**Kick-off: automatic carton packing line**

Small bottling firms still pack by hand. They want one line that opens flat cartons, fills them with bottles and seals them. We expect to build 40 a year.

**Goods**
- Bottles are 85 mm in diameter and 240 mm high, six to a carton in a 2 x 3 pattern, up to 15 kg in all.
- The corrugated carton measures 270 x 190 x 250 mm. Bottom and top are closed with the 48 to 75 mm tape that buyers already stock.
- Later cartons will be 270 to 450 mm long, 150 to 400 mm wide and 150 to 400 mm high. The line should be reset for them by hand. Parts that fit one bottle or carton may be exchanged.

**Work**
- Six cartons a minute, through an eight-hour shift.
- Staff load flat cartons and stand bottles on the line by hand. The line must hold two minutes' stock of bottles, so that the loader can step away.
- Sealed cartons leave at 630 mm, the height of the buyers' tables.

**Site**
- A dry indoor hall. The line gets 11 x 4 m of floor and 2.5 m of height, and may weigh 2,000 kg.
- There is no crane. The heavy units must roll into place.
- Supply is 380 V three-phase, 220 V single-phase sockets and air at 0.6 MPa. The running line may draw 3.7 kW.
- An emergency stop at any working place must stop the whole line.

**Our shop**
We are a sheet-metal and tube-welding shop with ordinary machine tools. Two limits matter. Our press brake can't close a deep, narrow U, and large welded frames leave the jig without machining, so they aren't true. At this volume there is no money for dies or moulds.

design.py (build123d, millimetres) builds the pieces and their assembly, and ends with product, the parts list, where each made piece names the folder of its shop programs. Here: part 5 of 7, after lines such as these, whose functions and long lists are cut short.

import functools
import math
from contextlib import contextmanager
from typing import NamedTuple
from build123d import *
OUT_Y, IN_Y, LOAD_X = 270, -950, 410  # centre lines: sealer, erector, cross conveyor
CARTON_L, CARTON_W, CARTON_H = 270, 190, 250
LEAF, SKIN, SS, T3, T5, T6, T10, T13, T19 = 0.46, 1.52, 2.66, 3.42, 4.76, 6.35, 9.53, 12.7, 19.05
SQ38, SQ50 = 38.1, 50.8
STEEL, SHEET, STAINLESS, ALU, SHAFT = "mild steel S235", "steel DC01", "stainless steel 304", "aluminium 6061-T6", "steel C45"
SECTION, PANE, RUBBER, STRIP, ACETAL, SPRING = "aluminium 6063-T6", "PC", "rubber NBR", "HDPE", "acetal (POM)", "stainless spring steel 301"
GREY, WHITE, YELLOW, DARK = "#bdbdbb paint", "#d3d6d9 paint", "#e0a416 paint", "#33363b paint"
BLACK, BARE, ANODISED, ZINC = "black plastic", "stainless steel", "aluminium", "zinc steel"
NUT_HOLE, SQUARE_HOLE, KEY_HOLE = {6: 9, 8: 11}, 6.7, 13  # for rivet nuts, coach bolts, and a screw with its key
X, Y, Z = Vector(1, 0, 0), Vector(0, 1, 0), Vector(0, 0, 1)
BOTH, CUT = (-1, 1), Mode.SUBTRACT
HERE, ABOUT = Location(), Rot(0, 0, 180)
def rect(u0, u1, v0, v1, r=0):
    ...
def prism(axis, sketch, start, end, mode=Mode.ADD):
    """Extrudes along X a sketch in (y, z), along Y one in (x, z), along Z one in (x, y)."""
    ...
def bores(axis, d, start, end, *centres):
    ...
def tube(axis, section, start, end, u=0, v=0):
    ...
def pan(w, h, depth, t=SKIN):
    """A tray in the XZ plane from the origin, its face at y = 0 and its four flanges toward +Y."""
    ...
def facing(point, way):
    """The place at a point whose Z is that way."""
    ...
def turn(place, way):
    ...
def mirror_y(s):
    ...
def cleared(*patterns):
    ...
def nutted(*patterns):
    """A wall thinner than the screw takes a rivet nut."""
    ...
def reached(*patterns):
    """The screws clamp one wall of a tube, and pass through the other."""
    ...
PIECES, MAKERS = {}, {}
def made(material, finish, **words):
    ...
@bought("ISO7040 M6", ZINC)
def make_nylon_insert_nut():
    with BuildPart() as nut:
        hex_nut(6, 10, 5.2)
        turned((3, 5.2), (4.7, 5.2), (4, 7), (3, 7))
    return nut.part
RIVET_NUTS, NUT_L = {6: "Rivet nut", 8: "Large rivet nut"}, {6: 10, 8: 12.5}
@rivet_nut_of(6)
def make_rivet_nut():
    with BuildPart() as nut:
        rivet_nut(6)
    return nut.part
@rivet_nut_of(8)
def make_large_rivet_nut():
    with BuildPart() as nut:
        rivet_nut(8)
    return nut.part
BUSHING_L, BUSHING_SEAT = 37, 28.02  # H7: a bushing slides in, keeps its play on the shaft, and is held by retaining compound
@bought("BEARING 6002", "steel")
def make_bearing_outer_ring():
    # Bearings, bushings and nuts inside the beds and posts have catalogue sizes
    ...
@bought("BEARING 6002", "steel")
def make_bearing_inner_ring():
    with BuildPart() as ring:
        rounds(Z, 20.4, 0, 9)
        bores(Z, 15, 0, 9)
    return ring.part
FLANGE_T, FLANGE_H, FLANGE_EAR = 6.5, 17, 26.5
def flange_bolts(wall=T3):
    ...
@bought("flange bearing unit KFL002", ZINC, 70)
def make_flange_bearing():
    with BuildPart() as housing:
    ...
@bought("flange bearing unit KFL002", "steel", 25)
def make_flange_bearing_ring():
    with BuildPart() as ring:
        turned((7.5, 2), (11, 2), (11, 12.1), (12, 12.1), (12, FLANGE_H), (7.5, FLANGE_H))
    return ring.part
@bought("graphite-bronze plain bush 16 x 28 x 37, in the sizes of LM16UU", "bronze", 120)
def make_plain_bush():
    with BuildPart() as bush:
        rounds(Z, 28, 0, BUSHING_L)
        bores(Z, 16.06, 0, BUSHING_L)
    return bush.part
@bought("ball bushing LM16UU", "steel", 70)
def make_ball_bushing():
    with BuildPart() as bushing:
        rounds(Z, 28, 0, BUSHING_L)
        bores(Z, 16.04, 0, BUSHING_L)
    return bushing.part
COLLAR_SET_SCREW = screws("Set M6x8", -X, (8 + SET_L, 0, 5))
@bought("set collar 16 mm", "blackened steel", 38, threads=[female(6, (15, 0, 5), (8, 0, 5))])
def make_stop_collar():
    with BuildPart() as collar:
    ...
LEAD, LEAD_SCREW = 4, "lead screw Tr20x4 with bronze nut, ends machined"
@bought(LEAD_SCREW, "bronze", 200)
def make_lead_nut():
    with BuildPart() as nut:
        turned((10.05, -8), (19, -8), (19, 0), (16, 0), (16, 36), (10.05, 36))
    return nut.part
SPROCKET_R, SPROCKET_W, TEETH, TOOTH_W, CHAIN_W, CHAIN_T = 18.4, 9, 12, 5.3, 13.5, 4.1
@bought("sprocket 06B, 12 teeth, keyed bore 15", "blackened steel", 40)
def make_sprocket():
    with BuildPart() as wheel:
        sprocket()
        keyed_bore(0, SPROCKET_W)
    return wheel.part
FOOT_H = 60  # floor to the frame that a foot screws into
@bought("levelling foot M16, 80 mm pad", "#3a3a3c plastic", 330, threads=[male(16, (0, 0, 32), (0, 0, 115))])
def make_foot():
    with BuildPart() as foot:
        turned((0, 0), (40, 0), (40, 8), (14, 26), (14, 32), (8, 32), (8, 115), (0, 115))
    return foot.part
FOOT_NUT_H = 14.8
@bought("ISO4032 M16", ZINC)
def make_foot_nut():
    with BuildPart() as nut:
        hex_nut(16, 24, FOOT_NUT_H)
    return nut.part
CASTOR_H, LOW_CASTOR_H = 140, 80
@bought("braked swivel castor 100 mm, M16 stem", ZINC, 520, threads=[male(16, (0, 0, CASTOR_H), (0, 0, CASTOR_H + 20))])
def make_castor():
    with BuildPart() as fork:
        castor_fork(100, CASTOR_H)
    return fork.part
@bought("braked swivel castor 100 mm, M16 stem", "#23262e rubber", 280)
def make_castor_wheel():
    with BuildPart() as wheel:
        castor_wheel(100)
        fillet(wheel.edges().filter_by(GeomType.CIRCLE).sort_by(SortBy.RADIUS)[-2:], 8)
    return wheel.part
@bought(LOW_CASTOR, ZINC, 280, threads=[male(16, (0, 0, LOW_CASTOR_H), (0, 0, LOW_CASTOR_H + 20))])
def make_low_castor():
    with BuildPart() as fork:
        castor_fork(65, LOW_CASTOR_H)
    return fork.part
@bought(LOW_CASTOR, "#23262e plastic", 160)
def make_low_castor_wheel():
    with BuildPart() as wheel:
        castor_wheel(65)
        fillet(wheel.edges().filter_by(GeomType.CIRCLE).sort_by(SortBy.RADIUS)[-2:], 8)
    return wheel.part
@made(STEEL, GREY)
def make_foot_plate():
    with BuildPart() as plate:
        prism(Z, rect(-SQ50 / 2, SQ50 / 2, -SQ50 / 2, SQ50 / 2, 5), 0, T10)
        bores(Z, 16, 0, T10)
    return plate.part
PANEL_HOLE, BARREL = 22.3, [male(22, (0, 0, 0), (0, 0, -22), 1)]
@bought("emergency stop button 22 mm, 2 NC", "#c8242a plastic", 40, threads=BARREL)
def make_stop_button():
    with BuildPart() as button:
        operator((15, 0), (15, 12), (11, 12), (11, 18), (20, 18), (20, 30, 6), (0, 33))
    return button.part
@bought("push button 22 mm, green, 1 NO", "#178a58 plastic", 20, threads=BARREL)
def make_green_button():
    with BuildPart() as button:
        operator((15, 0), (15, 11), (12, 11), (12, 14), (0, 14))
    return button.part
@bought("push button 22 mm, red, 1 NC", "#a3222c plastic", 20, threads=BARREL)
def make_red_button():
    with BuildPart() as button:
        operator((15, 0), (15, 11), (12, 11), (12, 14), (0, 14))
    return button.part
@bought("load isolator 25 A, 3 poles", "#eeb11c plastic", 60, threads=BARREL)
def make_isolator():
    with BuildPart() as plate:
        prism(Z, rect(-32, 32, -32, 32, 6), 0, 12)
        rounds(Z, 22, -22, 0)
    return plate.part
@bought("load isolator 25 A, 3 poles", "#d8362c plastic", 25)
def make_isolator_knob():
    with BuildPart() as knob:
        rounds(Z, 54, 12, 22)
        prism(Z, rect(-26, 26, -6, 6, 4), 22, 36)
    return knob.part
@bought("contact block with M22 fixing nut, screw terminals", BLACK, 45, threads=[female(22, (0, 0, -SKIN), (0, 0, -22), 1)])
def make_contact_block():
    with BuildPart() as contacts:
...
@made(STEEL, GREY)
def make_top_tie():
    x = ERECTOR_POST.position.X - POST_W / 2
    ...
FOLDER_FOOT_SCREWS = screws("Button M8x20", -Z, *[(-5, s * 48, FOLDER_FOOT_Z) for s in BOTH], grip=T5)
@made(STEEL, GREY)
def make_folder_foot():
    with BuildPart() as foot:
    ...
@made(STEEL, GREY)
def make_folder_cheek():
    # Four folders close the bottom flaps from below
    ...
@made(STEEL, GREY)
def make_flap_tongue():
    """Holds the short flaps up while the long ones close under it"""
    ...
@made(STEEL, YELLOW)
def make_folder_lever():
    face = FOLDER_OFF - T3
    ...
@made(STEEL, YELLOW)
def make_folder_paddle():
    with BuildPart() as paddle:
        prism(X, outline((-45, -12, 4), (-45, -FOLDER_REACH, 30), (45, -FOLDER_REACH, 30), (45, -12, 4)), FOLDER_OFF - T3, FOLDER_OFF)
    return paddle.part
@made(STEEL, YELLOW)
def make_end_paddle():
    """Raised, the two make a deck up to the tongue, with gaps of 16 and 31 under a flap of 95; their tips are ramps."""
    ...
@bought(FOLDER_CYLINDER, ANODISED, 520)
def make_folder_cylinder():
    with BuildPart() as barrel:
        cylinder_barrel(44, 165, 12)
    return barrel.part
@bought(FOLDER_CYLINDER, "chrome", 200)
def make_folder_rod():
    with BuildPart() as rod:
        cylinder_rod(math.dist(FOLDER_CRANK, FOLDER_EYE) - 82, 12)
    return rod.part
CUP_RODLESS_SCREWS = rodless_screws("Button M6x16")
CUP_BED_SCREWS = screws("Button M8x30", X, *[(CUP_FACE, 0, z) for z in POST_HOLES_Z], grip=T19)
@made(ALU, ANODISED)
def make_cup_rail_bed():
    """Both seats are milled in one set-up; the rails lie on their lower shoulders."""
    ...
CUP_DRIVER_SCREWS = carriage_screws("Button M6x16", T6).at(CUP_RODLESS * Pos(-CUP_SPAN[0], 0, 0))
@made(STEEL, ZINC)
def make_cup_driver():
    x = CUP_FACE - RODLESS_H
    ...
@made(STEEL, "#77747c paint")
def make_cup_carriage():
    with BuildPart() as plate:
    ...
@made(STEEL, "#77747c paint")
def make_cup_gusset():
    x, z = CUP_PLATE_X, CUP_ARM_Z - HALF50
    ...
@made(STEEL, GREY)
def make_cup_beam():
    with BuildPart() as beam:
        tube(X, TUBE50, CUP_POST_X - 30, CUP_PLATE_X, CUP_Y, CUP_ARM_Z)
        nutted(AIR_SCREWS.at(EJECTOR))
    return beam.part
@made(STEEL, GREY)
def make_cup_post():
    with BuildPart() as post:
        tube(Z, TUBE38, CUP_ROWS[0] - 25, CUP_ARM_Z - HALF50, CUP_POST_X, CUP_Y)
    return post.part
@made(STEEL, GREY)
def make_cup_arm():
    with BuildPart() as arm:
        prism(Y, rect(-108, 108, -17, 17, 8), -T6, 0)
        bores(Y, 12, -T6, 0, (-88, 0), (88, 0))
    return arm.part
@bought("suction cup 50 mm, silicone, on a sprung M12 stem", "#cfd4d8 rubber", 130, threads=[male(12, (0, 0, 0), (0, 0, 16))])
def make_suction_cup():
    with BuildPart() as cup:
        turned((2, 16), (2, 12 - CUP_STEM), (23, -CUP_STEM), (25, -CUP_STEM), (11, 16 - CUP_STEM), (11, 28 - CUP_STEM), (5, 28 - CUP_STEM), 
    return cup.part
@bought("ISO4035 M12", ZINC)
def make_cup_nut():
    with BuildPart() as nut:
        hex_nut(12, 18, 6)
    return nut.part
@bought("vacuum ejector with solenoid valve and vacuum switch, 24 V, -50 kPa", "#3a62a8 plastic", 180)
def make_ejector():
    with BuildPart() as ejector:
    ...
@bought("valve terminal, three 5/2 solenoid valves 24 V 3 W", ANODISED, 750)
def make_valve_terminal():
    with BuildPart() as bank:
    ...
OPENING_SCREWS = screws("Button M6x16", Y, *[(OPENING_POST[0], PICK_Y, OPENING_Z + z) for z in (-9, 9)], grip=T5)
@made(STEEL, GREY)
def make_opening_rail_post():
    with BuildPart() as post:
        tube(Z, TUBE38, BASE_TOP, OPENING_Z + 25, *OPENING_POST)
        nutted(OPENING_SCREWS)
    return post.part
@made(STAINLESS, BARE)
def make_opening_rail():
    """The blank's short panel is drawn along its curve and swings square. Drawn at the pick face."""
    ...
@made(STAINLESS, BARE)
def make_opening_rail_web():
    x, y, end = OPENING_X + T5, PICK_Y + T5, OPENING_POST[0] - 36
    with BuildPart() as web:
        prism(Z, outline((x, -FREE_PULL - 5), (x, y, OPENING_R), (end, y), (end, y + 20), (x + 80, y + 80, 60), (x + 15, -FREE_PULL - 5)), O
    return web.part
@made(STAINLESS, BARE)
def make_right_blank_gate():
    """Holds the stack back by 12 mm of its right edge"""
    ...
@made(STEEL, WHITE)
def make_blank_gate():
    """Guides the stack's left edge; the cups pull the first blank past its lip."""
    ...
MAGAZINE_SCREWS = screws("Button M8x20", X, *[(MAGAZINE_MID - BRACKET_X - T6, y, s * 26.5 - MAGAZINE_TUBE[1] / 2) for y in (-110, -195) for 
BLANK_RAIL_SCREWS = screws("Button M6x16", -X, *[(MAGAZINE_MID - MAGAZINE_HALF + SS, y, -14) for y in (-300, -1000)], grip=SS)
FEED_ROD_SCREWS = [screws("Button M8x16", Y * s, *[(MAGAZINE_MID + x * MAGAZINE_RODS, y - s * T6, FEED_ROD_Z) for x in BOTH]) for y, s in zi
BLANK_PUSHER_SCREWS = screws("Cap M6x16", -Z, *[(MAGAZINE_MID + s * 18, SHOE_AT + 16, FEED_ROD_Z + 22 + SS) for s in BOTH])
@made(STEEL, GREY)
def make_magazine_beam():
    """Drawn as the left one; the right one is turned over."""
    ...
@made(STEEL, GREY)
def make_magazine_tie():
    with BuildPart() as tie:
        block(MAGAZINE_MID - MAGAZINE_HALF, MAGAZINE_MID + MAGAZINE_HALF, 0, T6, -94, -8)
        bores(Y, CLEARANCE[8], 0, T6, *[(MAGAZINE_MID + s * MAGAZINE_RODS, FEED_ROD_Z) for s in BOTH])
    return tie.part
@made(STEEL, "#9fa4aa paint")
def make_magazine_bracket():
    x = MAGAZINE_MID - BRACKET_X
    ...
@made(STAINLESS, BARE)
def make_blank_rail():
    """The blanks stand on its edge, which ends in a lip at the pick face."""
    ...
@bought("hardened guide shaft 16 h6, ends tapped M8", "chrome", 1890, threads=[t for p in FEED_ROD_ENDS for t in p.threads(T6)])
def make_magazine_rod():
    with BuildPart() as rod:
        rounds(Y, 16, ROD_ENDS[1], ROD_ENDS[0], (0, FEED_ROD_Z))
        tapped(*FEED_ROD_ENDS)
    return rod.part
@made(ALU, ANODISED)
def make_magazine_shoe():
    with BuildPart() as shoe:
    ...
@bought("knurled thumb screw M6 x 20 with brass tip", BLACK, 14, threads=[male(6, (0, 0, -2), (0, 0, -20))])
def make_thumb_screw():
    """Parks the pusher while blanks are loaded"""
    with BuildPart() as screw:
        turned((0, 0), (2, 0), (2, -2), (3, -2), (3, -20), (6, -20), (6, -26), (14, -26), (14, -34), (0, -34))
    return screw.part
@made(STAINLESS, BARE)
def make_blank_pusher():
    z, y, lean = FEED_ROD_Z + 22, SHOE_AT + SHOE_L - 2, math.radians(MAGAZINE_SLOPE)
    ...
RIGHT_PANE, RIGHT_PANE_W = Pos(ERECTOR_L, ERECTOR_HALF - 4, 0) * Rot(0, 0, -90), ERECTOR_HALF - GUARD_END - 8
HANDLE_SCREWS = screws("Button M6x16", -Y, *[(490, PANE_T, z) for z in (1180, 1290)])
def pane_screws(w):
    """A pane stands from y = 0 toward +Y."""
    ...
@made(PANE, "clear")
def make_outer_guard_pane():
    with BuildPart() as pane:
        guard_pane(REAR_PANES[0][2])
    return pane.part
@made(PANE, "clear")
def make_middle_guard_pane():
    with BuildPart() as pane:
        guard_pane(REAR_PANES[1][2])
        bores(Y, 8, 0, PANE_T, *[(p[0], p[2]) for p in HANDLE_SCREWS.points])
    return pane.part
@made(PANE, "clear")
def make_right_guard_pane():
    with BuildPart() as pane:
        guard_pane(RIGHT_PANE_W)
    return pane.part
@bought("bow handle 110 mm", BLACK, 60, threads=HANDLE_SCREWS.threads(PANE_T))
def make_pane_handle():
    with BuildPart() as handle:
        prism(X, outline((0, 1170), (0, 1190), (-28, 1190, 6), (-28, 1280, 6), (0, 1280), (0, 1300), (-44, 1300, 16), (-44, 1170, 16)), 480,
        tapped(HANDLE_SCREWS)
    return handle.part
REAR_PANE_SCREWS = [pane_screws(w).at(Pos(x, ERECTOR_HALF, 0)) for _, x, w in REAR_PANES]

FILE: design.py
def guard_rail(axis):
    z = BODY_TOP + GUARD / 2
    if axis == X:
        tube(X, GUARD_TUBE, 0, ERECTOR_L, GUARD_Y, z)
        nutted(*REAR_PANE_SCREWS)
    else:
        tube(Y, GUARD_TUBE, GUARD_END, ERECTOR_HALF - GUARD, GUARD_X, z)
        nutted(pane_screws(RIGHT_PANE_W).at(RIGHT_PANE))
    reached(GUARD_FOOT_SCREWS)


@made(SECTION, ANODISED)
def make_rear_guard_sill():
    with BuildPart() as rail:
        guard_rail(X)
    return rail.part


@made(SECTION, ANODISED)
def make_right_guard_sill():
    with BuildPart() as rail:
        guard_rail(Y)
    return rail.part


@made(SECTION, ANODISED)
def make_guard_upright():
    with BuildPart() as upright:
        tube(Z, GUARD_TUBE, BODY_TOP + GUARD, GUARD_TOP - GUARD)
    return upright.part


CABINET_CONTROLS, CABINET_SCREEN, CABINET_LOCK = [("Isolator", 52, -100), ("Stop button", 385, -100)], (222, -105), 70


@made(SHEET, WHITE)
def make_control_cabinet():
    (u, v), (w, h) = CABINET_SCREEN, SCREEN_CUTOUT
    with BuildPart() as box:
        cabinet_shell(CABINET_W, CABINET_H, CABINET_D)
        bores(Z, PANEL_HOLE, CABINET_H - 2, CABINET_H, *[c[1:] for c in CABINET_CONTROLS])
        prism(Z, rect(u - w, u + w, v - h, v + h, 1), CABINET_H - 2, CABINET_H, CUT)
        gland_holes(CABINET_PORTS, -2, 0, CABINET.position.Z)
        cleared(CABINET_SCREWS, SCREEN_SCREWS.at(Pos(u, v, CABINET_H)))
    return box.part


@made(SHEET, "#d9dde6 paint")
def make_control_cabinet_door():
    with BuildPart() as door:
        pan(CABINET_W, CABINET_H, DOOR_D)
        bores(Y, PANEL_HOLE, 0, 2, (CABINET_LOCK, CABINET_H / 2))
    return door.part


@made(STEEL, WHITE)
def make_control_cabinet_keeper():
    with BuildPart() as tab:
        keeper(CABINET_LOCK, -CAM_Z - DOOR_D - T3 - 0.3)
    return tab.part


# ---------------------------------------------------------------- putting it together
PLACES, BODIES, JOINS, ORDER = {}, {"frame": []}, [], []
JOINTS, STOPS, LOOPS, COUPLES, DRIVES, CABLES = [], [], [], [], [], []
DATUMS, STEPS, GROUPS, GATES, NUTS_IN = [HERE], [ORDER], {}, {}, {}


@contextmanager
def at(place):
    """What follows is placed from this datum."""
    DATUMS.append(DATUMS[-1] * place)
    yield
    DATUMS.pop()


def point(*p):
    return [round(v, 3) for v in (DATUMS[-1] * Pos(*p)).position]


def heading(way):
    return [round(v, 6) + 0.0 for v in turn(DATUMS[-1], Vector(way).normalized())]


@contextmanager
def group(name, way):
    """Built aside, then brought in from that way."""
    STEPS.append([])
    yield
    steps = STEPS.pop()
    STEPS[-1].append({"group": name, "steps": steps})
    GROUPS["@" + name] = inside(steps)
    step(["@" + name], way)


def inside(steps):
    return [name for s in steps for entry in s.get("put", []) for name in GROUPS.get(entry, [entry])]


@contextmanager
def through(**gate):
    """What follows comes in one copy at a time; on its way out, its middle would pass these x, y and z in turn."""
    GATES[len(STEPS)] = gate
    yield
    del GATES[len(STEPS)]


def clear_of(names, way):
    """How far copies move until they are past what they touch."""
    ends = lambda name: [sum(f(w * lo, w * hi) for w, lo, hi in zip(way, extent(name).min, extent(name).max)) for f in (min, max)]
    there = inside(STEPS[-1])
    return round(max([5, *(ends(other)[1] - ends(name)[0] + 2 for name in names for other in there if touch(name, other))]))


def step(names, way):
    """way: a list of moves, one move, None (laid in place), or a direction, along which the copies come clear of what they touch."""
    if way is None:
        return STEPS[-1].append({"put": list(names), "in_place": "opened"})
    parts = inside([{"put": names}])
    moves = [Vector(heading(m)) * (round(m.length) if m.length > 1.01 else clear_of(parts, heading(m))) for m in (way if isinstance(way, list) else [way])]
    middle = sum(moves, extent(parts[0]).center())
    for axis, value in GATES.get(len(STEPS), {}).items():
        moves.append({"x": X, "y": Y, "z": Z}[axis] * round(value - getattr(middle, axis.upper())))
    if len(moves) == 1:
        return STEPS[-1].append({"put": list(names), "from": list(moves[0].normalized()), "travel": round(moves[0].length)})
    STEPS[-1].append({"put": list(names), "path": [list(m) for m in moves if m.length]})


def copy_of(piece, place, body):
    PLACES.setdefault(piece, []).append(DATUMS[-1] * place)
    name = f"{piece}-{len(PLACES[piece])}"
    BODIES.setdefault(body, []).append(name)
    return name

@functools.cache
def solid(name):
    piece, _, number = name.rpartition("-")
    return PLACES[piece][int(number) - 1] * MAKERS[piece]()


@functools.cache
def extent(name):
    return solid(name).bounding_box(optimal=False)


def touch(a, b):
    p, q = extent(a), extent(b)
    return all(lo < hi + 0.3 for lo, hi in zip((*p.min, *q.min), (*q.max, *p.max)))


def put(piece, way, *places, on="frame", **joins):
    """One step: copies come in from that way (None: laid in place). weld=[...] and the like join each to those that it touches."""
    names = [copy_of(piece, place, on) for place in places or [HERE]]
    for together in [[name] for name in names] if len(STEPS) in GATES else [names]:
        step(together, way)
    for kind, partners in joins.items():
        JOINS.extend([name, other, kind] for name in names for other in partners if touch(name, other))
    return names


def put_unit(way, place, *parts):
    """The (piece, body) parts of one bought unit, in one step."""
    names = [copy_of(piece, place * (shift[0] if shift else HERE), body) for piece, body, *shift in parts]
    step(names, way)
    return names


def rivet_nut_at(place, d, on="frame"):
    """Set in the wall whose face lies at this place."""
    nut, metal = copy_of(RIVET_NUTS[d], place, on), (DATUMS[-1] * place * Pos(NUT_HOLE[d] / 2 + 0.5, 0, -0.7)).position
    wall = next(name for name in BODIES[on] if touch(name, nut) and solid(name).is_inside(metal))
    JOINS.append([nut, wall, "crimp"])
    NUTS_IN.setdefault(wall, {}).setdefault(tuple(heading(turn(place, Z))), []).append(nut)


def with_rivet_nuts(steps):
    """A piece gets its rivet nuts on the bench, before it is built in."""
    for s in steps:
        if "group" in s:
            yield {**s, "steps": list(with_rivet_nuts(s["steps"]))}
            continue
        for wall in filter(NUTS_IN.get, s["put"]):
            yield {"group": wall + " with nuts", "steps": [{"put": [wall]}, *[{"put": nuts, "from": list(way), "travel": 15} for way, nuts in NUTS_IN[wall].items()]]}
        yield {**s, "put": [f"@{name} with nuts" if name in NUTS_IN else name for name in s["put"]]}


def push_in(s, on="frame", travel=0):
    put(s.piece, -s.way * (travel or s.length + 2), *s.places, on=on)


def fasten(*patterns, on="frame", travel=0):
    for s in patterns:
        for place in s.places if s.grip else ():
            rivet_nut_at(place * Pos(0, 0, -s.grip), s.d, on)
        push_in(s, on, travel)


def nut_up(s, on="frame", travel=0):
    for place in s.places:
        put("Nylon insert nut", s.way * (travel or s.length - s.grip + 1), place * Pos(0, 0, -s.grip) * FLIPPED, on=on)


def bolt(*patterns, on="frame", travel=0):
    for s in patterns:
        push_in(s, on)
        nut_up(s, on, travel)


def hinge(name, on, where, axis, **words):
    JOINTS.append({"name": name, "type": "hinge", "on": on, "moves": name, "at": point(*where), "axis": heading(axis), **words})
    return name


def slide(name, on, where, axis, span, **words):
    JOINTS.append({"name": name, "type": "slide", "on": on, "moves": name, "at": point(*where), "axis": heading(axis), "range": list(span), **words})
    return name


def joint(name):
    return next(j for j in JOINTS if j["name"] == name)


def stop(name, value, a, b):
    STOPS.append({"joint": name, "at": value, "between": [a, b]})


def couple(follows, drive, a, b, **words):
    COUPLES.append({"follows": follows, "drive": drive, "between": [a, b], **words})


def drive(name, by, rated, peak, speed, **words):
    DRIVES.append({"joint": name, "by": list(by), "rated": rated, "peak": peak, "speed": speed, **words})


def along_y(x=0, y=0, z=0):
    """A place for what is drawn along Z, turned to lie along +Y."""
    return Pos(x, y, z) * Rot(-90, 0, 0)


def turned_over(centre, axis):
    return Pos(centre) * Rot(*(axis * 180)) * Pos(centre).inverse()


def flange_bearing(place, way, on, shaft_body, shaft):
    _, ring = put_unit(way, place, ("Flange bearing", on), ("Flange bearing ring", shaft_body))
    JOINS.append([ring, shaft, "press"])  # a slip fit, locked by the two set screws in the ring's collar


def ball_bearing(place, way, seat, seat_body, shaft_body):
    outer, inner = put_unit(way, place, ("Bearing outer ring", seat_body), ("Bearing inner ring", shaft_body))
    JOINS.append([outer, seat, "press"])
    return inner


def castor(place, low=False):
    name = "Low castor" if low else "Castor"
    put_unit(-Z, place, (name, "frame"), (name + " wheel", "frame"))


def control(piece, place, on="frame", wall=SKIN):
    with at(place):
        if piece == "Isolator":
            put_unit(Z * 30, HERE, (piece, on), ("Isolator knob", on))
        else:
            put(piece, Z * 30, on=on)
        put("Contact block", -Z * 24, Pos(0, 0, SKIN - wall), on=on)


def gland(place, piece=LARGE, wall=SKIN, room=45):
    with at(place):
        put(piece, Z * room)
        put("Small gland nut" if piece == SMALL else "Gland nut", -Z * 70, Pos(0, 0, SKIN - wall))


def touchscreen(place):
    with at(place):
        put("Touchscreen", Z)
        fasten(SCREEN_SCREWS)


def din_rail(place, plate):
    """Spot-welded to its plate."""
    return put("Din rail", turn(place, -Y) * 20, place, weld=plate)


def din_row(rail, place, *modules):
    x = 2
    for piece in modules:
        put(piece, turn(place, -Y) * 20, place * Pos(x, 0, 0), clamp=rail)
        x += round(MAKERS[piece]().bounding_box().size.X) + 2


def earth(place):
    with at(place):
        put("Earth lug", Z * 14)
        put("Nylon insert nut", Z * 12, Pos(0, 0, 2))


def wall_part(piece, place, on="frame"):
    with at(place):
        put(piece, -Y * 15, on=on)
        fasten(AIR_SCREWS, on=on)


def photo_eye(place, on="frame"):
    with at(place):
        put("Photo eye", Z * 15, on=on)
        fasten(EYE_SCREWS, on=on)


def handle(piece, place, body, screw):
    """A crank or knob on a lead screw's end, with a wave washer under it. Gives the pair for holds_by."""
    # What holds the load is the screw, whose 4 degree thread locks itself; the washer only keeps it from creeping
    with at(place):
        return put("Wave washer", Z) + put(piece, Z, Pos(0, 0, 0.55), on=body, press=[screw])


def width_gear(machine, screws_x, opening):
    """Two screws with right- and left-hand nuts move both side drives. Gives the drives' bodies, and each screw's copy and body."""
    drives = [slide(f"{machine} {name} drive", "frame", (screws_x[0], s * DRIVE_Y, GUIDE_Z), Y * s, opening) for name, s in (("near", -1), ("far", 1))]
    spindles = []
    for x, crank in zip(screws_x, (False, True)):
        turning = hinge(f"{machine} width " + ("crank" if crank else "screw"), "frame", (x, 0, SCREW_Z), Y)
        with at(Pos(x, 0, 0)), group(turning, -Y):
            screw = put("Crank screw" if crank else "Width screw", Z, along_y(z=SCREW_Z), on=turning)[0]
            nuts = [put("Lead nut", Y * s, Rot(0, 0, 90 - 90 * s) * along_y(0, DRIVE_Y - HANGER_T / 2, SCREW_Z), on=body)[0] for s, body in zip(BOTH, drives)]
            hangers, collars = [], {}

            def collar(s, end, way):
                if crank:
                    place = along_y(0, s * (DRIVE_Y + opening[end] + (2 * end - 1) * (HANGER_T / 2 + 5)) - 5, GUIDE_Z)
                    collars[s, end] = put("Stop collar", way, place)[0]
                    fasten(COLLAR_SET_SCREW.at(place))

            for s, body, nut in zip(BOTH, drives, nuts):
                hangers += put("Hanger", Y * s, Pos(0, s * DRIVE_Y, 0), on=body, press=[nut])
                put("Plain bush", Y * s, along_y(0, s * DRIVE_Y - HANGER_T / 2, GUIDE_Z), on=body, glue=hangers[-1:])
                if s < 0:
                    put("Width guide", Y)
                    collar(-1, 0, Y)
                    collar(1, 0, Y)
                collar(s, 1, Y * s)
            for (s, end), name in collars.items():
                stop(drives[s > 0], opening[end], hangers[s > 0], name)
            if crank:
                couple(turning, drives[0], screw, nuts[0], ratio=360 / LEAD, unit=True)
                couple(drives[1], turning, nuts[1], screw, ratio=LEAD / 360, unit=True)
            wheel = put("Sprocket", Y, along_y(0, INNER - FLANGE_H - 9, SCREW_Z), on=turning, press=[screw])[0]
            for hand, way in ((HERE, -Y), (ABOUT, Y)):
                flange_bearing(hand * WIDTH_BEARING, way, "frame", turning, screw)
        bolt(flange_bolts().at(Pos(x, 0, 0) * ABOUT * WIDTH_BEARING), travel=40)
        spindles.append((screw, turning, wheel))
    return drives, spindles


def width_chain(piece, x, spindles):
    (_, follower, follower_wheel), (_, crank, crank_wheel) = spindles
    couple(follower, crank, follower_wheel, crank_wheel, belt=put(piece, None, along_y(x, INNER - FLANGE_H - 9, SCREW_Z))[0])


def belt_motors(machine, drives, pulley_x):
    motors = []
    for s, body in zip(BOTH, drives):
        with at(Pos(pulley_x, s * DRIVE_Y, 0)):
            turning = hinge(body.replace("drive", "belt"), body, (0, 0, BELT_Z[0]), Z * -s)
            with group(turning + " motor", Z):
                motor = put_unit(Z, HERE if s < 0 else ABOUT, ("Belt motor", body), ("Belt motor shaft", turning))
                put("Belt motor plate", Z, on=body)
                fasten(BELT_MOTOR_SCREWS, on=body)
            fasten(MOTOR_PLATE_SCREWS.at(Pos(MOTOR_OFF, 0, 0)), on=body)
            drive(turning, motor, 18, 30, 420)
            motors.append(turning)
    return motors


def side_drives(machine, drives, motors, pulley_x, span, hangers_x):
    name = machine.capitalize()
    for s, body, turning in zip(BOTH, drives, motors):
        with at(Pos(pulley_x, s * DRIVE_Y, 0)):
            idling = hinge(body.replace("drive", "idler"), body, (span, 0, BELT_Z[0]), Z * -s)
            outward, hand = (HERE, HERE) if s < 0 else (ABOUT, Pos(span, 0, 0) * ABOUT)
            with group(body + " unit", Z):
                channel = put(f"{name} drive channel", Z, on=body)
                put(f"{name} belt backing", Z, hand, on=body, weld=channel)
                put("Tension lug", -Z, Pos(span, 0, 0), on=body, weld=channel)
                ring = put_unit(-Z, DRIVE_BEARING, ("Flange bearing", body), ("Flange bearing ring", turning))[1]
                bolt(flange_bolts().at(DRIVE_BEARING), on=body)
                put("Drive shaft", -Z, outward, on=turning, press=[ring])  # locked by the ring's set screws
                pulley = put("Drive pulley", Z, outward, on=turning)[0]
                fasten(PULLEY_SET_SCREW.at(outward), on=turning)
                with at(Pos(span, 0, 0)):
                    with group(idling, Z):
                        idler = put("Idler pulley", Z, on=idling)[0]
                        rings = [ball_bearing(Pos(0, 0, z), way, idler, idling, body) for z, way in ((664, -Z), (731, Z))]
                        put("Idler stud", -Z, on=body, press=rings)
                    put("Idler slide", -Z, on=body)
                    fasten(STUD_SCREW, TENSION_SCREW, on=body)
                belt = put(f"{name} belt", Z, on=body)[0]
            fasten(SOCKET_SET_SCREW.at(outward), on=turning, travel=70)
            fasten(*[HANGER_SCREWS.at(Pos(x - pulley_x, 0, 0)) for x in hangers_x], on=body)
            put(f"{name} belt cover", Z, hand, on=body)
            fasten(cover_screws(span, s), on=body)
            couple(idling, turning, idler, pulley, belt=belt)


def tape_head(name, place, way, on="frame"):
    def pivot(part, carrier, centre, **words):
        return hinge(f"{name} {part}", carrier, (centre[0], 0, centre[1]), Y, **words)

    with at(place):
        parts = [("Tape head", on), ("Tape hub", pivot("hub", on, TAPE_HUB)), ("Tape knife", pivot("knife", on, TAPE_KNIFE, range=[0, KNIFE_SWING]))]
        for end, hand in (("entry", HERE), ("wiping", ABOUT)):
            with at(hand):
                arm = pivot(end + " arm", on, TAPE_ARM, range=[0, ARM_SWING])
                parts += [("Tape arm", arm, hand), ("Tape roller", pivot(end + " roller", arm, TAPE_ROLLER), hand * Pos(TAPE_ROLLER[0], 0, TAPE_ROLLER[1]))]
    names = put_unit(way, place, *parts)
    for copy, (piece, body, *_) in zip(names, parts):
        if piece in ("Tape arm", "Tape knife"):
            joint(body)["holds_by"] = [names[0], copy]  # the unit's own springs
    fasten(TAPE_SCREWS.at(place), TAPE_SCREWS.at(place * ABOUT), on=on)


def bearing_block(name, place, way, turning, screw):
    with group(name, way), at(place):
        seat = put("Post block", Z)[0]
        JOINS.append([ball_bearing(Pos(0, POST_AXIS, BLOCK_T - 9), Z, seat, "frame", turning), screw, "press"])
    return seat


def posts(machine, near, slider_z):
    """Two posts whose screws, tied by a chain, lift the head. Gives the head's body."""
    x, _, z = near.position
    head = slide(f"{machine} height", "frame", (x, 0, z + slider_z), Z, (SLOT_Z - slider_z, TOP_BLOCK - SLIDER_H - slider_z))
    wheels = []
    for knob, place in ((True, near), (False, Pos(x, CHEEK, z) * ABOUT)):
        with at(place):
            turning = hinge(f"{machine} height " + ("knob" if knob else "screw"), "frame", (0, POST_AXIS, LOW_BLOCK), Z)
            axis = Pos(0, POST_AXIS, 0)
            with group(turning + " post", -Y):
                face = put("Post face", Y, weld=put("Post", Z))[0]
                with group(turning, Z):
                    screw = put("Knob screw" if knob else "Height screw", Z, axis, on=turning)[0]
                    nut = put("Lead nut", Z, axis * Pos(0, 0, slider_z), on=head)[0]
                    slider = put("Slider", Z, Pos(0, 0, slider_z), on=head, press=[nut])
                    for way, down in ((Z, BUSHING_L), (-Z, 2 * BUSHING_L)):  # the pair bears the overhanging head's moment
                        put("Plain bush", way, Pos(ROD_X, POST_AXIS, slider_z + SLIDER_H - down), on=head, glue=slider)
                    put("Post rod", Z)
                    put("Post block", -Z, BLOCK_PLACES[1])
                    end = bearing_block(turning + " top block", BLOCK_PLACES[2], Z, turning, screw)
                bearing_block(turning + " foot block", BLOCK_PLACES[0], -Z, turning, screw)
                wheels.append((turning, put("Sprocket", -Z, axis * Pos(0, 0, SPROCKET_Z), on=turning, press=[screw])[0]))
                fasten(*[BLOCK_SCREWS.at(p) for p in BLOCK_PLACES])
            fasten(POST_SCREWS)
            if knob:
                joint(head)["holds_by"] = handle("Knob", axis * Pos(0, 0, POST_L), turning, screw)
                couple(turning, head, screw, nut, ratio=-360 / LEAD, unit=True)
                for value, other in zip(joint(head)["range"], (face, end)):
                    stop(head, value, slider[0], other)
    loop = put("Height chain", None, near * Pos(0, POST_AXIS, SPROCKET_Z) * Rot(0, 0, 90))[0]
    couple(wheels[1][0], wheels[0][0], wheels[1][1], wheels[0][1], belt=loop)
    with at(Pos(x, 0, z)):
        put("Post tie", -Z)
        fasten(*[s.at(hand * Pos(0, -CHEEK, 0)) for s in POST_TIE_SCREWS for hand in (HERE, ABOUT)])
    return head


def pinned(piece, half, x, z, on, then=()):
    put(piece, [-Y * (4 * half + 4), *then], along_y(x, 0, z), on=on)
    put("Pin clip", -X * 14, along_y(x, half + 0.25, z), on=on)


def air_arm(name, on, piece, pivot, crank, eye, cylinder, way, newtons, extras, pin_way=()):
    """An arm that an air cylinder swings through 90 degrees. pivot, crank and eye are (x, z); extras are welded to the arm."""
    swing = hinge(name, on, (pivot[0], 0, pivot[1]), -Y, range=[0, 90])
    barrel = hinge(name + " cylinder", on, (eye[0], 0, eye[1]), -Y)
    aim = Rot(0, -math.degrees(math.atan2(crank[1] - eye[1], crank[0] - eye[0])), 0)
    swung = (pivot[0] - crank[1] + pivot[1], pivot[1] + crank[0] - pivot[0])
    stroke = round(math.dist(swung, eye) - math.dist(crank, eye), 2)
    rod = slide(name + " rod", barrel, (crank[0], 0, crank[1]), turn(aim, X), sorted((0, stroke)))
    with group(name, way):
        with at(Pos(pivot[0], 0, pivot[1])):
            arm = put(piece, Z, on=swing)
            hub = put("Arm hub", -Y, along_y(), on=swing, weld=arm)
            for extra, side in extras:
                put(extra, side, on=swing, weld=arm)
            for s in BOTH:
                put("Hub bush", Y * s, along_y(0, s * (FORK - 8) - 7.5, 0), on=swing, press=hub)
        by = put_unit(turn(aim, -X), HERE, (cylinder + " cylinder", barrel, Pos(eye[0], 0, eye[1]) * aim), (cylinder + " rod", rod, Pos(crank[0], 0, crank[1]) * aim))
        pinned("Clevis pin", CLEVIS, *crank, on=rod)
    for x, z in (pivot, eye):
        pinned("Pivot pin", FORK + T3, x, z, on=on, then=pin_way)
    LOOPS.append({"between": [rod, swing], "at": point(crank[0], 0, crank[1]), "axis": heading(Y)})
    drive(rod, by, newtons, newtons, 330)


def cabinet_mouth(shell, tab, w, h):
    """The shell's mouth lies at y = 0; its door is hinged on the right."""
    put(tab, -Y * 20, Pos(0, 0, h / 2), weld=shell)
    put("Hinge pin half", X * 20, *[Pos(w + 8, 0, z) for z in (60, h - 60)], weld=shell)


def door_lock(door, case, grip):
    """A quarter turn frees the door. Gives the body that takes the cam."""
    turning = hinge(door + " lock", door, (0, 0, 0), Z, range=[0, 90])
    joint(door)["after"] = {turning: 90}
    joint(turning)["holds_by"] = put_unit(Z * 30, HERE, (case, door), (grip, turning))  # the lock's own detent
    put("Lock nut", -Z * 30, on=door)
    return turning


def cabinet_door(name, piece, w, h, lock_x, widest=120, flush=False):
    swing = hinge(name, "frame", (w + 8, 0, 60), Z, range=[0, widest], holds_by="hand")
    with group(name, [Z * 17, -Y * 60]):
        door = put(piece, Z, Pos(0, -DOOR_D, 0), on=swing)
        put("Hinge socket half", X, *[Pos(w + 8, 0, z) for z in (60, h - 60)], on=swing, weld=door)
        case, grip, cam = ("Flush lock", "Flush lock handle", "Flush lock cam") if flush else ("Door lock", "Lock wing", "Lock cam")
        with at(Pos(lock_x, -DOOR_D, h / 2) * Rot(90, 0, 180 * flush)):
            put(cam, -Z * 5, on=door_lock(swing, case, grip))


def rolling(name, place, shell, axle, way):
    """A roller on its axle, which lies along the place's Z."""
    with at(place):
        hinge(name, "frame", (0, 0, 0), Z)
    return put_unit(way, place, (axle, "frame"), (shell, name))


def sealer():
    far = put("Far apron", Z)
    rails = put("Roller rail", -Y, ABOUT, weld=far)
    put("Bed end", X)
    put("Bed end", -X, ABOUT)
    with at(Pos(POCKET_X, 0, 0)):
        with group("tape pocket", -Y):
            ties = put("Bed tie", Z, Pos(-TIE_X, 0, 0))
            pockets = put("Pocket rail", -Y, weld=ties)
            ties += put("Bed tie", -Y, Pos(TIE_X, 0, 0), weld=pockets)
            pockets += put("Pocket rail", Y, Pos(0, 2 * TAPE_W + T3, 0), weld=ties)
            tape_head("lower tape", LOWER_HEAD, Z)
    drives, spindles = width_gear("sealer", SEALER_SCREWS_X, (75 - CARTON_W / 2, 250 - CARTON_W / 2))
    with group("near apron", -Y):
        rails += put("Roller rail", Y, weld=put("Near apron", Z))
        put("Air unit", Y * 15, SEALER_AIR_UNIT)
        bolt(SEALER_AIR_BOLTS)
    bolt(*[flange_bolts().at(Pos(x, 0, 0) * WIDTH_BEARING) for x in SEALER_SCREWS_X])
    screw, crank, _ = spindles[1]
    joint(drives[0])["holds_by"] = handle("Crank", Pos(SEALER_SCREWS_X[1], -CHEEK, SCREW_Z) * Rot(90, 0, 0), crank, screw)
    for sx, sy in CORNERS:
        hand = HERE if sy < 0 else ABOUT
        put("Right gusset" if sx * sy < 0 else "Left gusset", Y * sy, hand)
        fasten(*gusset_screws(sx, sy), GUIDE_SCREW.at(Pos(SEALER_SCREWS_X[sx > 0], sy * T3 * (sx < 0), 0) * hand), TIE_SCREW.at(Pos(POCKET_X + sx * TIE_X, 0, 0) * hand))
        with at(Pos(sx * LEG_X, sy * LEG_Y, 0)), group(f"sealer leg {sx} {sy}", -Z):
            leg = put("Sliding leg", Z, HERE if sx > 0 else ABOUT)
            put("Leg nut bar", Z, HERE if sx > 0 else ABOUT, weld=leg)
            put("Foot plate", -Z, Pos(0, 0, CASTOR_H), weld=leg)
            castor(Rot(0, 0, 55 if sx > 0 else 0))
        fasten(leg_screws(sx, sy))
    motors = belt_motors("sealer", drives, SEALER_PULLEY)
    for k, x in enumerate(ROLLERS_X):
        kinds = [("Short", hand) for hand in (HERE, ABOUT)] if abs(x - POCKET_X) < POCKET_HALF else [("Bed", HERE)]
        for n, (kind, hand) in enumerate(kinds):
            axle, _ = rolling(f"bed roller {k + 1}{'ab'[n] * (kind == 'Short')}", Pos(x, 0, 0) * hand * along_y(z=ROLLER_Z), kind + " roller", kind + " roller axle", Z)
            JOINS.extend([axle, rail, "rests"] for rail in rails + pockets if touch(axle, rail))
    head = posts("sealer", SEALER_POST, SEALER_SLIDER)
    width_chain("Sealer width chain", SEALER_SCREWS_X[0], spindles)
    side_drives("sealer", drives, motors, SEALER_PULLEY, SEALER_SPAN, SEALER_SCREWS_X)

    with group("sealer head", X):
        bridge = put("Bridge", Z, on=head)
        cheeks = put("Beam cheek", X, HERE, Pos(0, FORK + BEAM_Y, 0), on=head, weld=bridge)
        put("Beam top", Z, Pos(BEAM_TOP[1][0], 0, BEAM_TOP[1][1]) * Rot(0, -BEAM_SLOPE, 0), on=head, weld=cheeks)
        sides = put("Tray side", -Z, HERE, Pos(0, 2 * TAPE_W + T3, 0), on=head, weld=bridge)
        put("Tray end", -X, on=head, weld=sides)
        put("Squeeze bar", Z, on=head, weld=sides)
        with group("flap shoe", -Z):
            fin = put("Shoe fin", Z, on=head, weld=put("Flap shoe", Z, on=head))
            for hand, way in ((HERE, -Y), (Pos(560, 0, 0) * ABOUT, Y)):
                put("Shoe hanger", way, hand, on=head, weld=fin)
        fasten(SHOE_SCREWS, mirror_y(SHOE_SCREWS), on=head)
        air_arm("kicker", head, "Kicker", KICKER, KICKER_PIN, KICKER_EYE, "Kicker", [-Z * 14, X * 400], 630, [("Kicker foot", -Z)])
        for s, place in zip(BOTH, ROD_BLOCKS):
            put("Rod block", -Z * 100, place, on=head)
            fasten(ROD_BLOCK_SCREWS.at(place), on=head)
            put("Folding rod", -Z * 100, Pos((place * Pos(0, -ROD_OFF, 42)).position) * Rot(0, 0, 22 * s), on=head)
            fasten(ROD_SET_SCREW.at(place), on=head, travel=22)
    fasten(*tongue_screws(SEALER_POST, SEALER_SLIDER), on=head)
    with group("nose", X):
        put("Nose cheek", Y, on=head, weld=put("Nose", X, on=head))
    fasten(NOSE_SCREWS, mirror_y(NOSE_SCREWS), on=head)
    wall_part("Valve", KICKER_VALVE, on=head)
    photo_eye(KICKER_EYE_PLACE, on=head)
    tape_head("upper tape", UPPER_HEAD, Z, on=head)
    for s in BOTH:
        with at(Pos(0, s * SQUEEZE_Y, 0)):
            with group(f"squeeze rollers {s}", Y * s):
                put("Squeeze arm", Z, on=head, weld=put("Squeeze plate", Z, on=head))
                for k, x in enumerate(SQUEEZE_ROLLERS):
                    put("Squeeze roller", -Z, Pos(x, 0, SQUEEZE_Z), on=hinge(f"squeeze roller {k + 1 + 3 * (s > 0)}", head, (x, 0, SQUEEZE_Z), Z))
                    put("Shoulder screw", -Z, Pos(x, 0, SQUEEZE_Z), on=head)
            fasten(SQUEEZE_SET_SCREW, on=head)

    with at(BOX):
        row, mouth = Pos(28, -SKIN, 140), Pos(0, -BOX_D, 0)
        with group("button box", -Y):
            shell = put("Button box", Z)
            rail = din_rail(row, shell)
            with at(mouth):
                cabinet_mouth(shell, "Button box keeper", BOX_W, BOX_H)
            put("Earth stud", -Y * 15, BOX_EARTH, weld=shell)
            for piece, x in BOX_CONTROLS:
                control(piece, Pos(x, -60, BOX_H))
            for piece, x in zip(("Mains inlet", TWIN, LARGE, TWIN), BOX_GLANDS):
                gland(Pos(x, BOX_GLAND_Y, 0) * FLIPPED, piece)
        fasten(BOX_SCREWS)
        earth(BOX_EARTH)
        din_row(rail, row, "Breaker", "Contactor", "Contactor", "Terminal strip", "Power supply", "Safety relay")
        with at(mouth):
            cabinet_door("button box door", "Button box door", BOX_W, BOX_H, BOX_LOCK)


def feet(*places, plate=FOOT_H):
    put("Foot nut", -Z * 20, *[p * Pos(0, 0, plate - FOOT_NUT_H) for p in places])
    put("Foot", -Z * (140 - plate), *places)


def stand(name, c, way):
    """Two portals with the motor's deck between them."""
    bar = "Wide cross bar" if c.half == WIDE else "Narrow cross bar"
    motor = Pos(0, c.half - CHAIN_IN, MOTOR_DECK)
    with group(name + " stand", way):
        uprights = []
        for s in BOTH:
            with at(Pos(0, s * (c.outer + SQ38 / 2), 0) * (ABOUT if s > 0 else HERE)), group(f"{name} portal {s}", -Y):
                sill = put("Stand sill", Z)
                put("Foot plate", -Z, Pos(0, 0, FOOT_H), weld=sill)
                pair = put("Stand upright", Z, HERE, ABOUT, weld=sill)
                put("Stand head", Z, weld=pair)
                uprights += pair
            if s < 0:
                bars = put(bar, Y, Pos(-STAND_X, 0, MOTOR_BAR_Z), Pos(STAND_X, 0, MOTOR_BAR_Z), Pos(STAND_X, 0, BRACE_Z), weld=uprights)
        JOINS.extend([a, b, "weld"] for a in bars for b in pair if touch(a, b))
        put("Motor deck", Z, motor, weld=bars)
        put("Tension plate", Z, Pos(0, c.half - CHAIN_IN, 0), weld=bars)
        if c is FEED:
            put("Transfer upright", -X, *[Pos(-c.stand, s * (c.outer + SQ38 / 2), 0) for s in BOTH], weld=uprights)
        feet(*[Pos(0, s * (c.outer + SQ38 / 2), 0) for s in BOTH])
        with at(Pos(c.inward * SNUB_X, c.half - CHAIN_IN, 0)):
            idler = rolling(name + " chain idler", along_y(z=SNUB_Z), "Chain idler", "Chain idler stud", Y * 5)[1]
            fasten(SNUB_SCREW)
        return *geared_motor(name + " conveyor", motor, -Y if c is FEED else Y), idler


def geared_motor(name, place, forward):
    with at(place):
        turning = hinge(name, "frame", (0, 0, MOTOR_H), forward)
        by = put_unit(-Y * 30, HERE, ("Geared motor", "frame"), ("Geared motor shaft", turning))
        fasten(MOTOR_FOOT_SCREWS)
        wheel = put("Sprocket", Y * 12, along_y(z=MOTOR_H), on=turning, press=by[1:])[0]
    drive(turning, by, 18, 30, 570)
    return turning, wheel


def h_leg(name, top, way):
    with group(name, way):
        places = [Pos(0, s * (FEED.outer + SQ38 / 2), 0) for s in BOTH]
        bars = put("Wide cross bar", Z, Pos(0, 0, 140))
        uprights = put("Leg upright", -Y, places[0], weld=bars) + put("Leg upright", Y, places[1] * ABOUT, weld=bars)
        put("Wide cross bar", X, top, weld=uprights)
        put("Foot plate", -Z, *[p * Pos(0, 0, FOOT_H) for p in places], weld=uprights)
        feet(*places)


def guide(brackets, start):
    """A rod that lies in its brackets; start: where its own origin lies along them."""
    put("Guide bracket", Z * 10, *brackets)
    fasten(*[GUIDE_BRACKET_SCREW.at(p) for p in brackets])
    _, y, z = (brackets[0] * Pos(0, GUIDE_IN, GUIDE_Z_UP)).position
    put("Guide rod", X, Pos(start, y, z) * Location(Plane((0, 0, 0), x_dir=Y, z_dir=-X)))
    fasten(*[GUIDE_SET_SCREW.at(p) for p in brackets])


def set_guide(brackets, rod, start, gap, fix=fasten, lie=HERE):
    """A rod on welded arms, set to leave that gap to its twin on the other side."""
    put("Guide bracket", Z * 10, *brackets)
    for place in brackets:
        fix(GUIDE_BRACKET_SCREW.at(place))
    eyes = [(p * Pos(0, GUIDE_IN, GUIDE_Z_UP)).position for p in brackets]
    s, z = math.copysign(1, eyes[0].Y), eyes[0].Z
    with group(f"{rod.lower()} {len(PLACES.get(rod, ())) + 1}", Y * -s):
        rail = put(rod, Z, Pos(start, s * (gap + ROD_D) / 2, z) * lie)
        put("Guide arm", Y * s, *[Pos(eye.X, s * (gap / 2 + ROD_D), z) * (HERE if s > 0 else ABOUT) for eye in eyes], weld=rail)
    fasten(*[GUIDE_SET_SCREW.at(p) for p in brackets])


def links(places):
    for place in places:
        with at(place):
            put("Link angle", (X + Y) * 10)
            fasten(*LINK_SCREWS)


def roller_bed(c, way):
    name, kind = c.name.capitalize(), "Wide" if c.half == WIDE else "Narrow"
    with group(c.name + " rollers", way):
        side = put(name + " chain side", Z)
        put(kind + " chain guard", -Y, Pos(c.length / 2, c.half, 0), weld=side)
        if c is FEED:
            put("Transfer plate", Z, weld=side)
        rollers = [(f"{c.name} roller {k + 1}", rolling(f"{c.name} roller {k + 1}", along_y(x, 0, LIVE_Z), kind + " roller", kind + " roller axle", -Y * 20)[1])
                   for k, x in enumerate(c.rollers)]
        put(name + " plain side", -Y)
        for s, xs in GUIDES[c.name].items():
            if c is CROSS:
                end = OUT_Y - CARTON_W / 2 - 8 - c.place.position.Y
                set_guide(guide_brackets(c, s), "Guide rod", end, CROSS_GAP, lie=Location(Plane((0, 0, 0), x_dir=Y * s, z_dir=X)))
            else:
                guide(guide_brackets(c, s), (xs[0] + xs[1] - GUIDE_ROD[1]) / 2)
    return rollers


def chain_drive(c, motor, rollers):
    turning, wheel, idler = motor
    end_for_end = turned_over(((CROSS.stand + FEED.stand) / 2, WIDE - CHAIN_IN + SPROCKET_W / 2, 0), Z)
    loop = put("Outfeed chain" if c is OUT else "Feed chain", None, end_for_end if c is CROSS else HERE)[0]
    for name, roller in rollers:
        couple(name, turning, roller, wheel, belt=loop)
    couple(c.name + " chain idler", turning, idler, wheel, belt=loop, crossed=True)
    with at(Pos(c.stand, c.half - CHAIN_IN, 0)):
        put("Sprocket case", [Y * CHAIN_ROOM, X * c.inward * (800 if c is CROSS else 250)])
        fasten(CASE_SCREWS)
    for place in c.troughs:
        put("Chain trough", -Z * 9 if c.half == WIDE else -Y * 60, place)
        with through():
            fasten(TROUGH_SCREWS.at(place))


def rodless(name, place, way, fixing, span=(0, STROKE)):
    with at(place):
        carriage = slide(name, "frame", (RODLESS_AT - span[0], 0, RODLESS_H), X, span)
        drive(carriage, put_unit(way, HERE, ("Rodless cylinder", "frame"), ("Rodless carriage", carriage, Pos(-span[0], 0, 0))), 480, 480, 500)
        fasten(fixing)
    return carriage


def guided(name, piece, g, place, out=0):
    """A compact guided cylinder, drawn with its rods so far out."""
    with at(place):
        rods, newtons = slide(name, "frame", (0, 0, g.h / 2), X, (-out, g.stroke - out)), int(0.6 * math.pi * g.bore ** 2 / 4)
        drive(rods, put_unit(Z * 30, HERE, (piece + " cylinder", "frame"), (piece + " rods", rods, Pos(out, 0, 0))), newtons, newtons, 400)
        fasten(g.fixing)
    return rods


def load_station():
    with group("load station", [Z * 15, Y * 700]):
        put("Stop foot", X, *STOP_FEET, EYE_SHELF, weld=put("Carton stop", Z))
        put("Photo eye", Z * 15, LOAD_EYE)
        bolt(LOAD_EYE_SCREW.at(LOAD_EYE))
        funnel = guided("funnel", "Funnel", FUNNEL, FUNNEL_CYLINDER, FUNNEL.stroke)
    with through(y=500, z=DOORWAY["z"]):
        fasten(*[CARTON_STOP_SCREWS.at(p) for p in STOP_FEET])
    with group("funnel", [Z * 240, -X * 500]):
        put("Funnel frame", Z, on=funnel)
        put("Funnel finger", Z * 140, *FINGERS, on=funnel)
        fasten(*[FINGER_SCREW.at(p) for p in FINGERS], on=funnel)
    fasten(FUNNEL_SCREWS, on=funnel, travel=130)


def conveyors():
    with at(CROSS.place):
        with at(Pos(CROSS.stand, 0, 0)):
            motor = stand("cross", CROSS, [Z * 220, -Y * 24, -X * 800])
        rollers = roller_bed(CROSS, -X * 700)
        with at(Pos(CROSS.legs[0], 0, 0)):
            h_leg("cross leg", Pos(0, 0, 480), -X * 120)
        fasten(*[CROSS.side_screws(s) for s in BOTH], travel=54)
        chain_drive(CROSS, motor, rollers)
    with at(OUT.place):
        rollers = roller_bed(OUT, X * 200)
        with at(Pos(OUT.stand, 0, 0)):
            motor = stand("outfeed", OUT, [-Z * 45, X * 400])
        fasten(*[OUT.side_screws(s) for s in BOTH], travel=54)
        chain_drive(OUT, motor, rollers)
    fasten(OUT_BEARER_SCREWS, travel=66)
    with at(CARTON_STOP):
        load_station()
    with at(FEED.place):
        with group("feed conveyor", -Y * 300):
            with at(Pos(FEED.stand, 0, 0)):
                motor = stand("feed", FEED, Z)
            rollers = roller_bed(FEED, Z)
            with at(Pos(FEED.legs[0], 0, 0)):
                h_leg("feed leg", Pos(0, 0, 480), -Z)
            fasten(*[FEED.side_screws(s) for s in BOTH], travel=54)
            chain_drive(FEED, motor, rollers)
            photo_eye(FEED.place.inverse() * TRANSFER_EYE)
        put("Transfer beam", Z * 100)
        fasten(TRANSFER_BEAM_SCREWS)
        carriage = rodless("transfer", TRANSFER, [Z * 2, Y * 120], RODLESS_SCREWS)
        with group("transfer paddle", X * 20):
            paddle = put("Transfer paddle", Z, on=carriage)
            put("Transfer stop", Y, on=carriage, weld=paddle)
            put("Transfer rib", -Y, on=carriage, weld=paddle)
        fasten(PADDLE_SCREWS, on=carriage)
    links(LINKS["outfeed to cross"] + LINKS["feed to cross"])
    photo_eye(OUTFEED_EYE)


def runout():
    with at(RUNOUT):
        with group("run-out table", X):
            for k, x in enumerate(RUNOUT_LEGS):
                with at(Pos(x, 0, 0)):
                    h_leg(f"run-out leg {k + 1}", Pos(0, 0, STAND_TOP - SQ38 / 2) * FLIPPED, -Z)
                if not k:
                    put("Runout side", Z)
            fasten(RUNOUT_SCREWS)
            for k, x in enumerate(RUNOUT_ROLLERS):
                rolling(f"run-out roller {k + 1}", along_y(x, 0, ROLLER_Z), "Runout roller", "Runout roller axle", Y * 20)
            put("Runout side", Y, RUNOUT_ABOUT)
            fasten(mirror_y(RUNOUT_SCREWS))
        for place in RUNOUT_LINKS:
            with at(place):
                put("Link angle", (X + Y) * 10)
                fasten(LINK_SCREWS[1])
                bolt(RUNOUT_BOLT)

def infeed_section(end, start):
    """A welded length of the bed, with its edge strips."""
    bed = put("Infeed bed", Z, Pos(INFEED_JOINT - BED_L * (end == "head"), 0, 0))
    sides = put(f"Infeed far {end}", Y, weld=bed) + put(f"Infeed near {end}", -Y, weld=bed)
    put("Lane post", -Y, *[Pos(p, 0, 0) for p in LANE_POSTS if start < p < start + INFEED_L], weld=sides)
    for s in BOTH if end == "tail" else ():
        put("Jack lug", Y * s, Pos(0, s * JACK_Y, 0), weld=sides)
    for s in BOTH:
        put("Edge strip", Z, Pos(start - INFEED_X, (s - 1) * INFEED_BOLT, 0))
        fasten(strip_screws(start, s))


def lane_guides(rod, x, gap, start, brackets):
    for s in BOTH:
        set_guide([Pos(start + p, s * INFEED_BOLT, STRIP_TOP) * CROSSWISE for p in brackets], rod, x, gap, fix=push_in)


def centre_rail():
    places = [Pos(x, 0, 0) for x in RAIL_BRIDGES]
    with group("centre rail", [Z * 100, X * 700, Z * 300]):
        rail = put("Centre rail", X, weld=put("Product stop", Z))
        put("Lane bridge", Z, *places, weld=put("Rail hanger", Z, *places, weld=rail))
    with through(x=1480):
        fasten(PRODUCT_STOP_SCREWS, travel=110)
    fasten(*[BRIDGE_SCREWS.at(p) for p in places])


def infeed_head():
    """Gives the drum motor's joint and its shell."""
    infeed_section("head", INFEED_X)
    turning = hinge("infeed belt", "frame", (DRUMS[0], 0, DRUM_Z), -Y)
    for s in BOTH:
        push_in(drum_plate_bolts(s))
    by = put_unit(-X * 150, along_y(DRUMS[0], 0, DRUM_Z), ("Drum stator", "frame"), ("Head drum", turning))
    drive(turning, by, 87, 160, 215)
    for s in BOTH:
        put("Drum plate", Y * s * 40, Pos(0, s * (INFEED_WEB + T10 / 2) - T10 / 2, 0))
        nut_up(drum_plate_bolts(s))
        put("Near lane guide" if s < 0 else "Far lane guide", Z * 10)
        fasten(lane_screws(s))
        photo_eye(GROUP_EYES[s])
    lane_guides("Infeed guide", GUIDE_START, 2 * LANE_W + T5, INFEED_X, STRIP_BRACKETS[1:])
    return turning, by[1]


def lane_divider():
    chute = hinge("lane chute", "frame", (CHUTE_X, 0, BRIDGE_UNDER), Z, range=[0, round(2 * CHUTE_SWING, 2)])
    swung, hangers = Pos(CHUTE_X, 0, 0) * Rot(0, 0, -CHUTE_SWING), (HERE, Pos(-CHUTE_ARM, 0, 0))
    with group("lane chute", Z * 100):
        with at(swung):
            ties = put("Chute tie", -Y, *hangers, on=chute, weld=put("Chute side", Z, on=chute))
            put("Chute side", -Y, Pos(0, -2 * CHUTE_HALF - T3, 0), on=chute, weld=ties)
        for x, place in zip(CHUTE_BRIDGES, hangers):
            put("Lane bridge", Z * 260, Pos(x, 0, 0))
            put("Chute bush", Z * 10, swung * place * Pos(0, 0, CHUTE_TOP), on=chute)
            put("Shoulder screw", Z * 40, swung * place * Pos(0, 0, CHUTE_TOP) * FLIPPED, on=chute)
    fasten(*[BRIDGE_SCREWS.at(Pos(x, 0, 0)) for x in CHUTE_BRIDGES])
    rods = guided("chute cylinder", "Lane", LANE_CYLINDER, CHUTE_CYLINDER)
    put("Chute fork", Z * 30, CHUTE_CYLINDER, on=rods)
    fasten(FORK_SCREWS.at(CHUTE_CYLINDER), on=rods)
    LOOPS.append({"between": [rods, chute], "type": "slot", "at": point(*(swung * Pos(-CHUTE_ARM, 0, BRIDGE_UNDER + T3 + 9)).position),
                  "axis": heading(Z), "along": heading(X)})
    gate = guided("bottle gate", "Lane", LANE_CYLINDER, GATE_CYLINDER)
    put("Gate pad", -Y * 10, GATE_CYLINDER, on=gate, glue=BODIES[gate][:1])
    put("Gate anvil", -Y * 30)
    fasten(ANVIL_SCREWS)
    for place in DIVIDER_EYES:
        put("Photo eye", Z * 15, place)
        push_in(EYE_SCREWS.at(place))
    for place in DIVIDER_VALVES:
        wall_part("Valve", place)


def infeed_tail():
    """Gives the tail drum's joint and copy."""
    infeed_section("tail", INFEED_JOINT)
    turning, bearings = hinge("infeed tail drum", "frame", (DRUMS[1], 0, DRUM_Z), -Y), [drum_bearing(DRUMS[1], s) for s in BOTH]
    for place in bearings:
        push_in(flange_bolts(SS).at(place))
    drum = put("Tail drum", X * 150, along_y(DRUMS[1], 0, DRUM_Z), on=turning)[0]
    for s, place, jack in zip(BOTH, bearings, JACK_SCREWS.places):
        flange_bearing(place, Y * s, "frame", turning, drum)
        nut_up(flange_bolts(SS).at(place))
        with group(f"jack screw {s}", -X * 32):
            put(JACK_SCREWS.piece, Z, jack)
            put("Jack nut", X * 38, facing((JACK_X, s * JACK_Y, DRUM_Z), -X))
    lane_guides("Short infeed guide", INFEED_JOINT, 2 * LANE_W + T5, INFEED_JOINT, STRIP_BRACKETS[:2])
    lane_guides("Short infeed guide", CHUTE_X + 5, LANE_W, INFEED_JOINT, STRIP_BRACKETS[2:])
    control("Stop button", facing((TAIL_STOP[0], INFEED_WEB, TAIL_STOP[1]), Y), wall=SS)
    gland(facing((TAIL_PORT[0], INFEED_WEB, TAIL_PORT[1]), Y), SMALL, wall=SS)
    return turning, drum


def infeed():
    with at(INFEED):
        with group("infeed head", [Y * 10, X * 800]):
            driving, shell = infeed_head()
        with group("infeed tail", X * 800):
            idling, drum = infeed_tail()
        rollers = {}
        for name, start, x in zip(("head return roller", "tail return roller"), (INFEED_X, INFEED_JOINT), RETURN_X):
            rollers[name] = rolling(name, along_y(x, 0, RETURN_Z), "Return roller", "Return roller axle", -Z * 45)[1]
            fasten(*[return_screw(start, s) for s in BOTH])
        belt = put("Infeed belt", None)[0]
        couple(idling, driving, drum, shell, belt=belt)
        for name, roller in rollers.items():
            couple(name, driving, roller, shell, belt=belt, crossed=True)
        centre_rail()
        lane_divider()
        with group("divider hood", X * 2200):
            lid = put("Hood", Z, Pos(HOOD_X[0] - HOOD_RIM, -HOOD_HALF - HOOD_RIM, HOOD_TOP) * Rot(-90, 0, 0))
            for x in HOOD_X:
                places = [Pos(x, s * HOOD_HALF, 0) for s in BOTH]
                legs = put("Hood leg", -Z, *places, weld=lid)
                put("Hood bar", X * 60, Pos(x, 0, INFEED_BAR_Z), weld=legs)
                put("Foot plate", -Z, *[p * Pos(0, 0, FOOT_H) for p in places], weld=legs)
                feet(*places)
        for k, x in enumerate(INFEED_LEGS):
            with at(Pos(x, 0, 0)), group(f"infeed leg {k + 1}", -Y):
                places = [Pos(0, s * INFEED_LEG_Y, 0) for s in BOTH]
                legs = put("Infeed leg", -Z, *places, weld=put("Infeed bar", Z, Pos(0, 0, INFEED_BAR_Z)))
                put("Infeed brace", X, Pos(0, 0, 250), weld=legs)
                put("Foot plate", -Z, *[p * Pos(0, 0, FOOT_H) for p in places], weld=legs)
                feet(*places)
        put("Lane bar", Z * 40)
        put("Nip guard", -Z * 20)
        fasten(LANE_BAR_SCREWS, *[infeed_screws(s, *INFEED_FIXINGS, *NIP_GUARD_X) for s in BOTH])
        for place in LANE_EYES:
            photo_eye(place)


def glaze(rim, pane, on="frame"):
    """The pane is held in the opening while the rubber, an open length, is worked in round it."""
    put(pane, Y * 20, on=on)
    put(rim, None, on=on)


def pedestal(rail):
    put("Pedestal plate", Z * 20, weld=put("Pedestal", Z * 20, weld=rail))
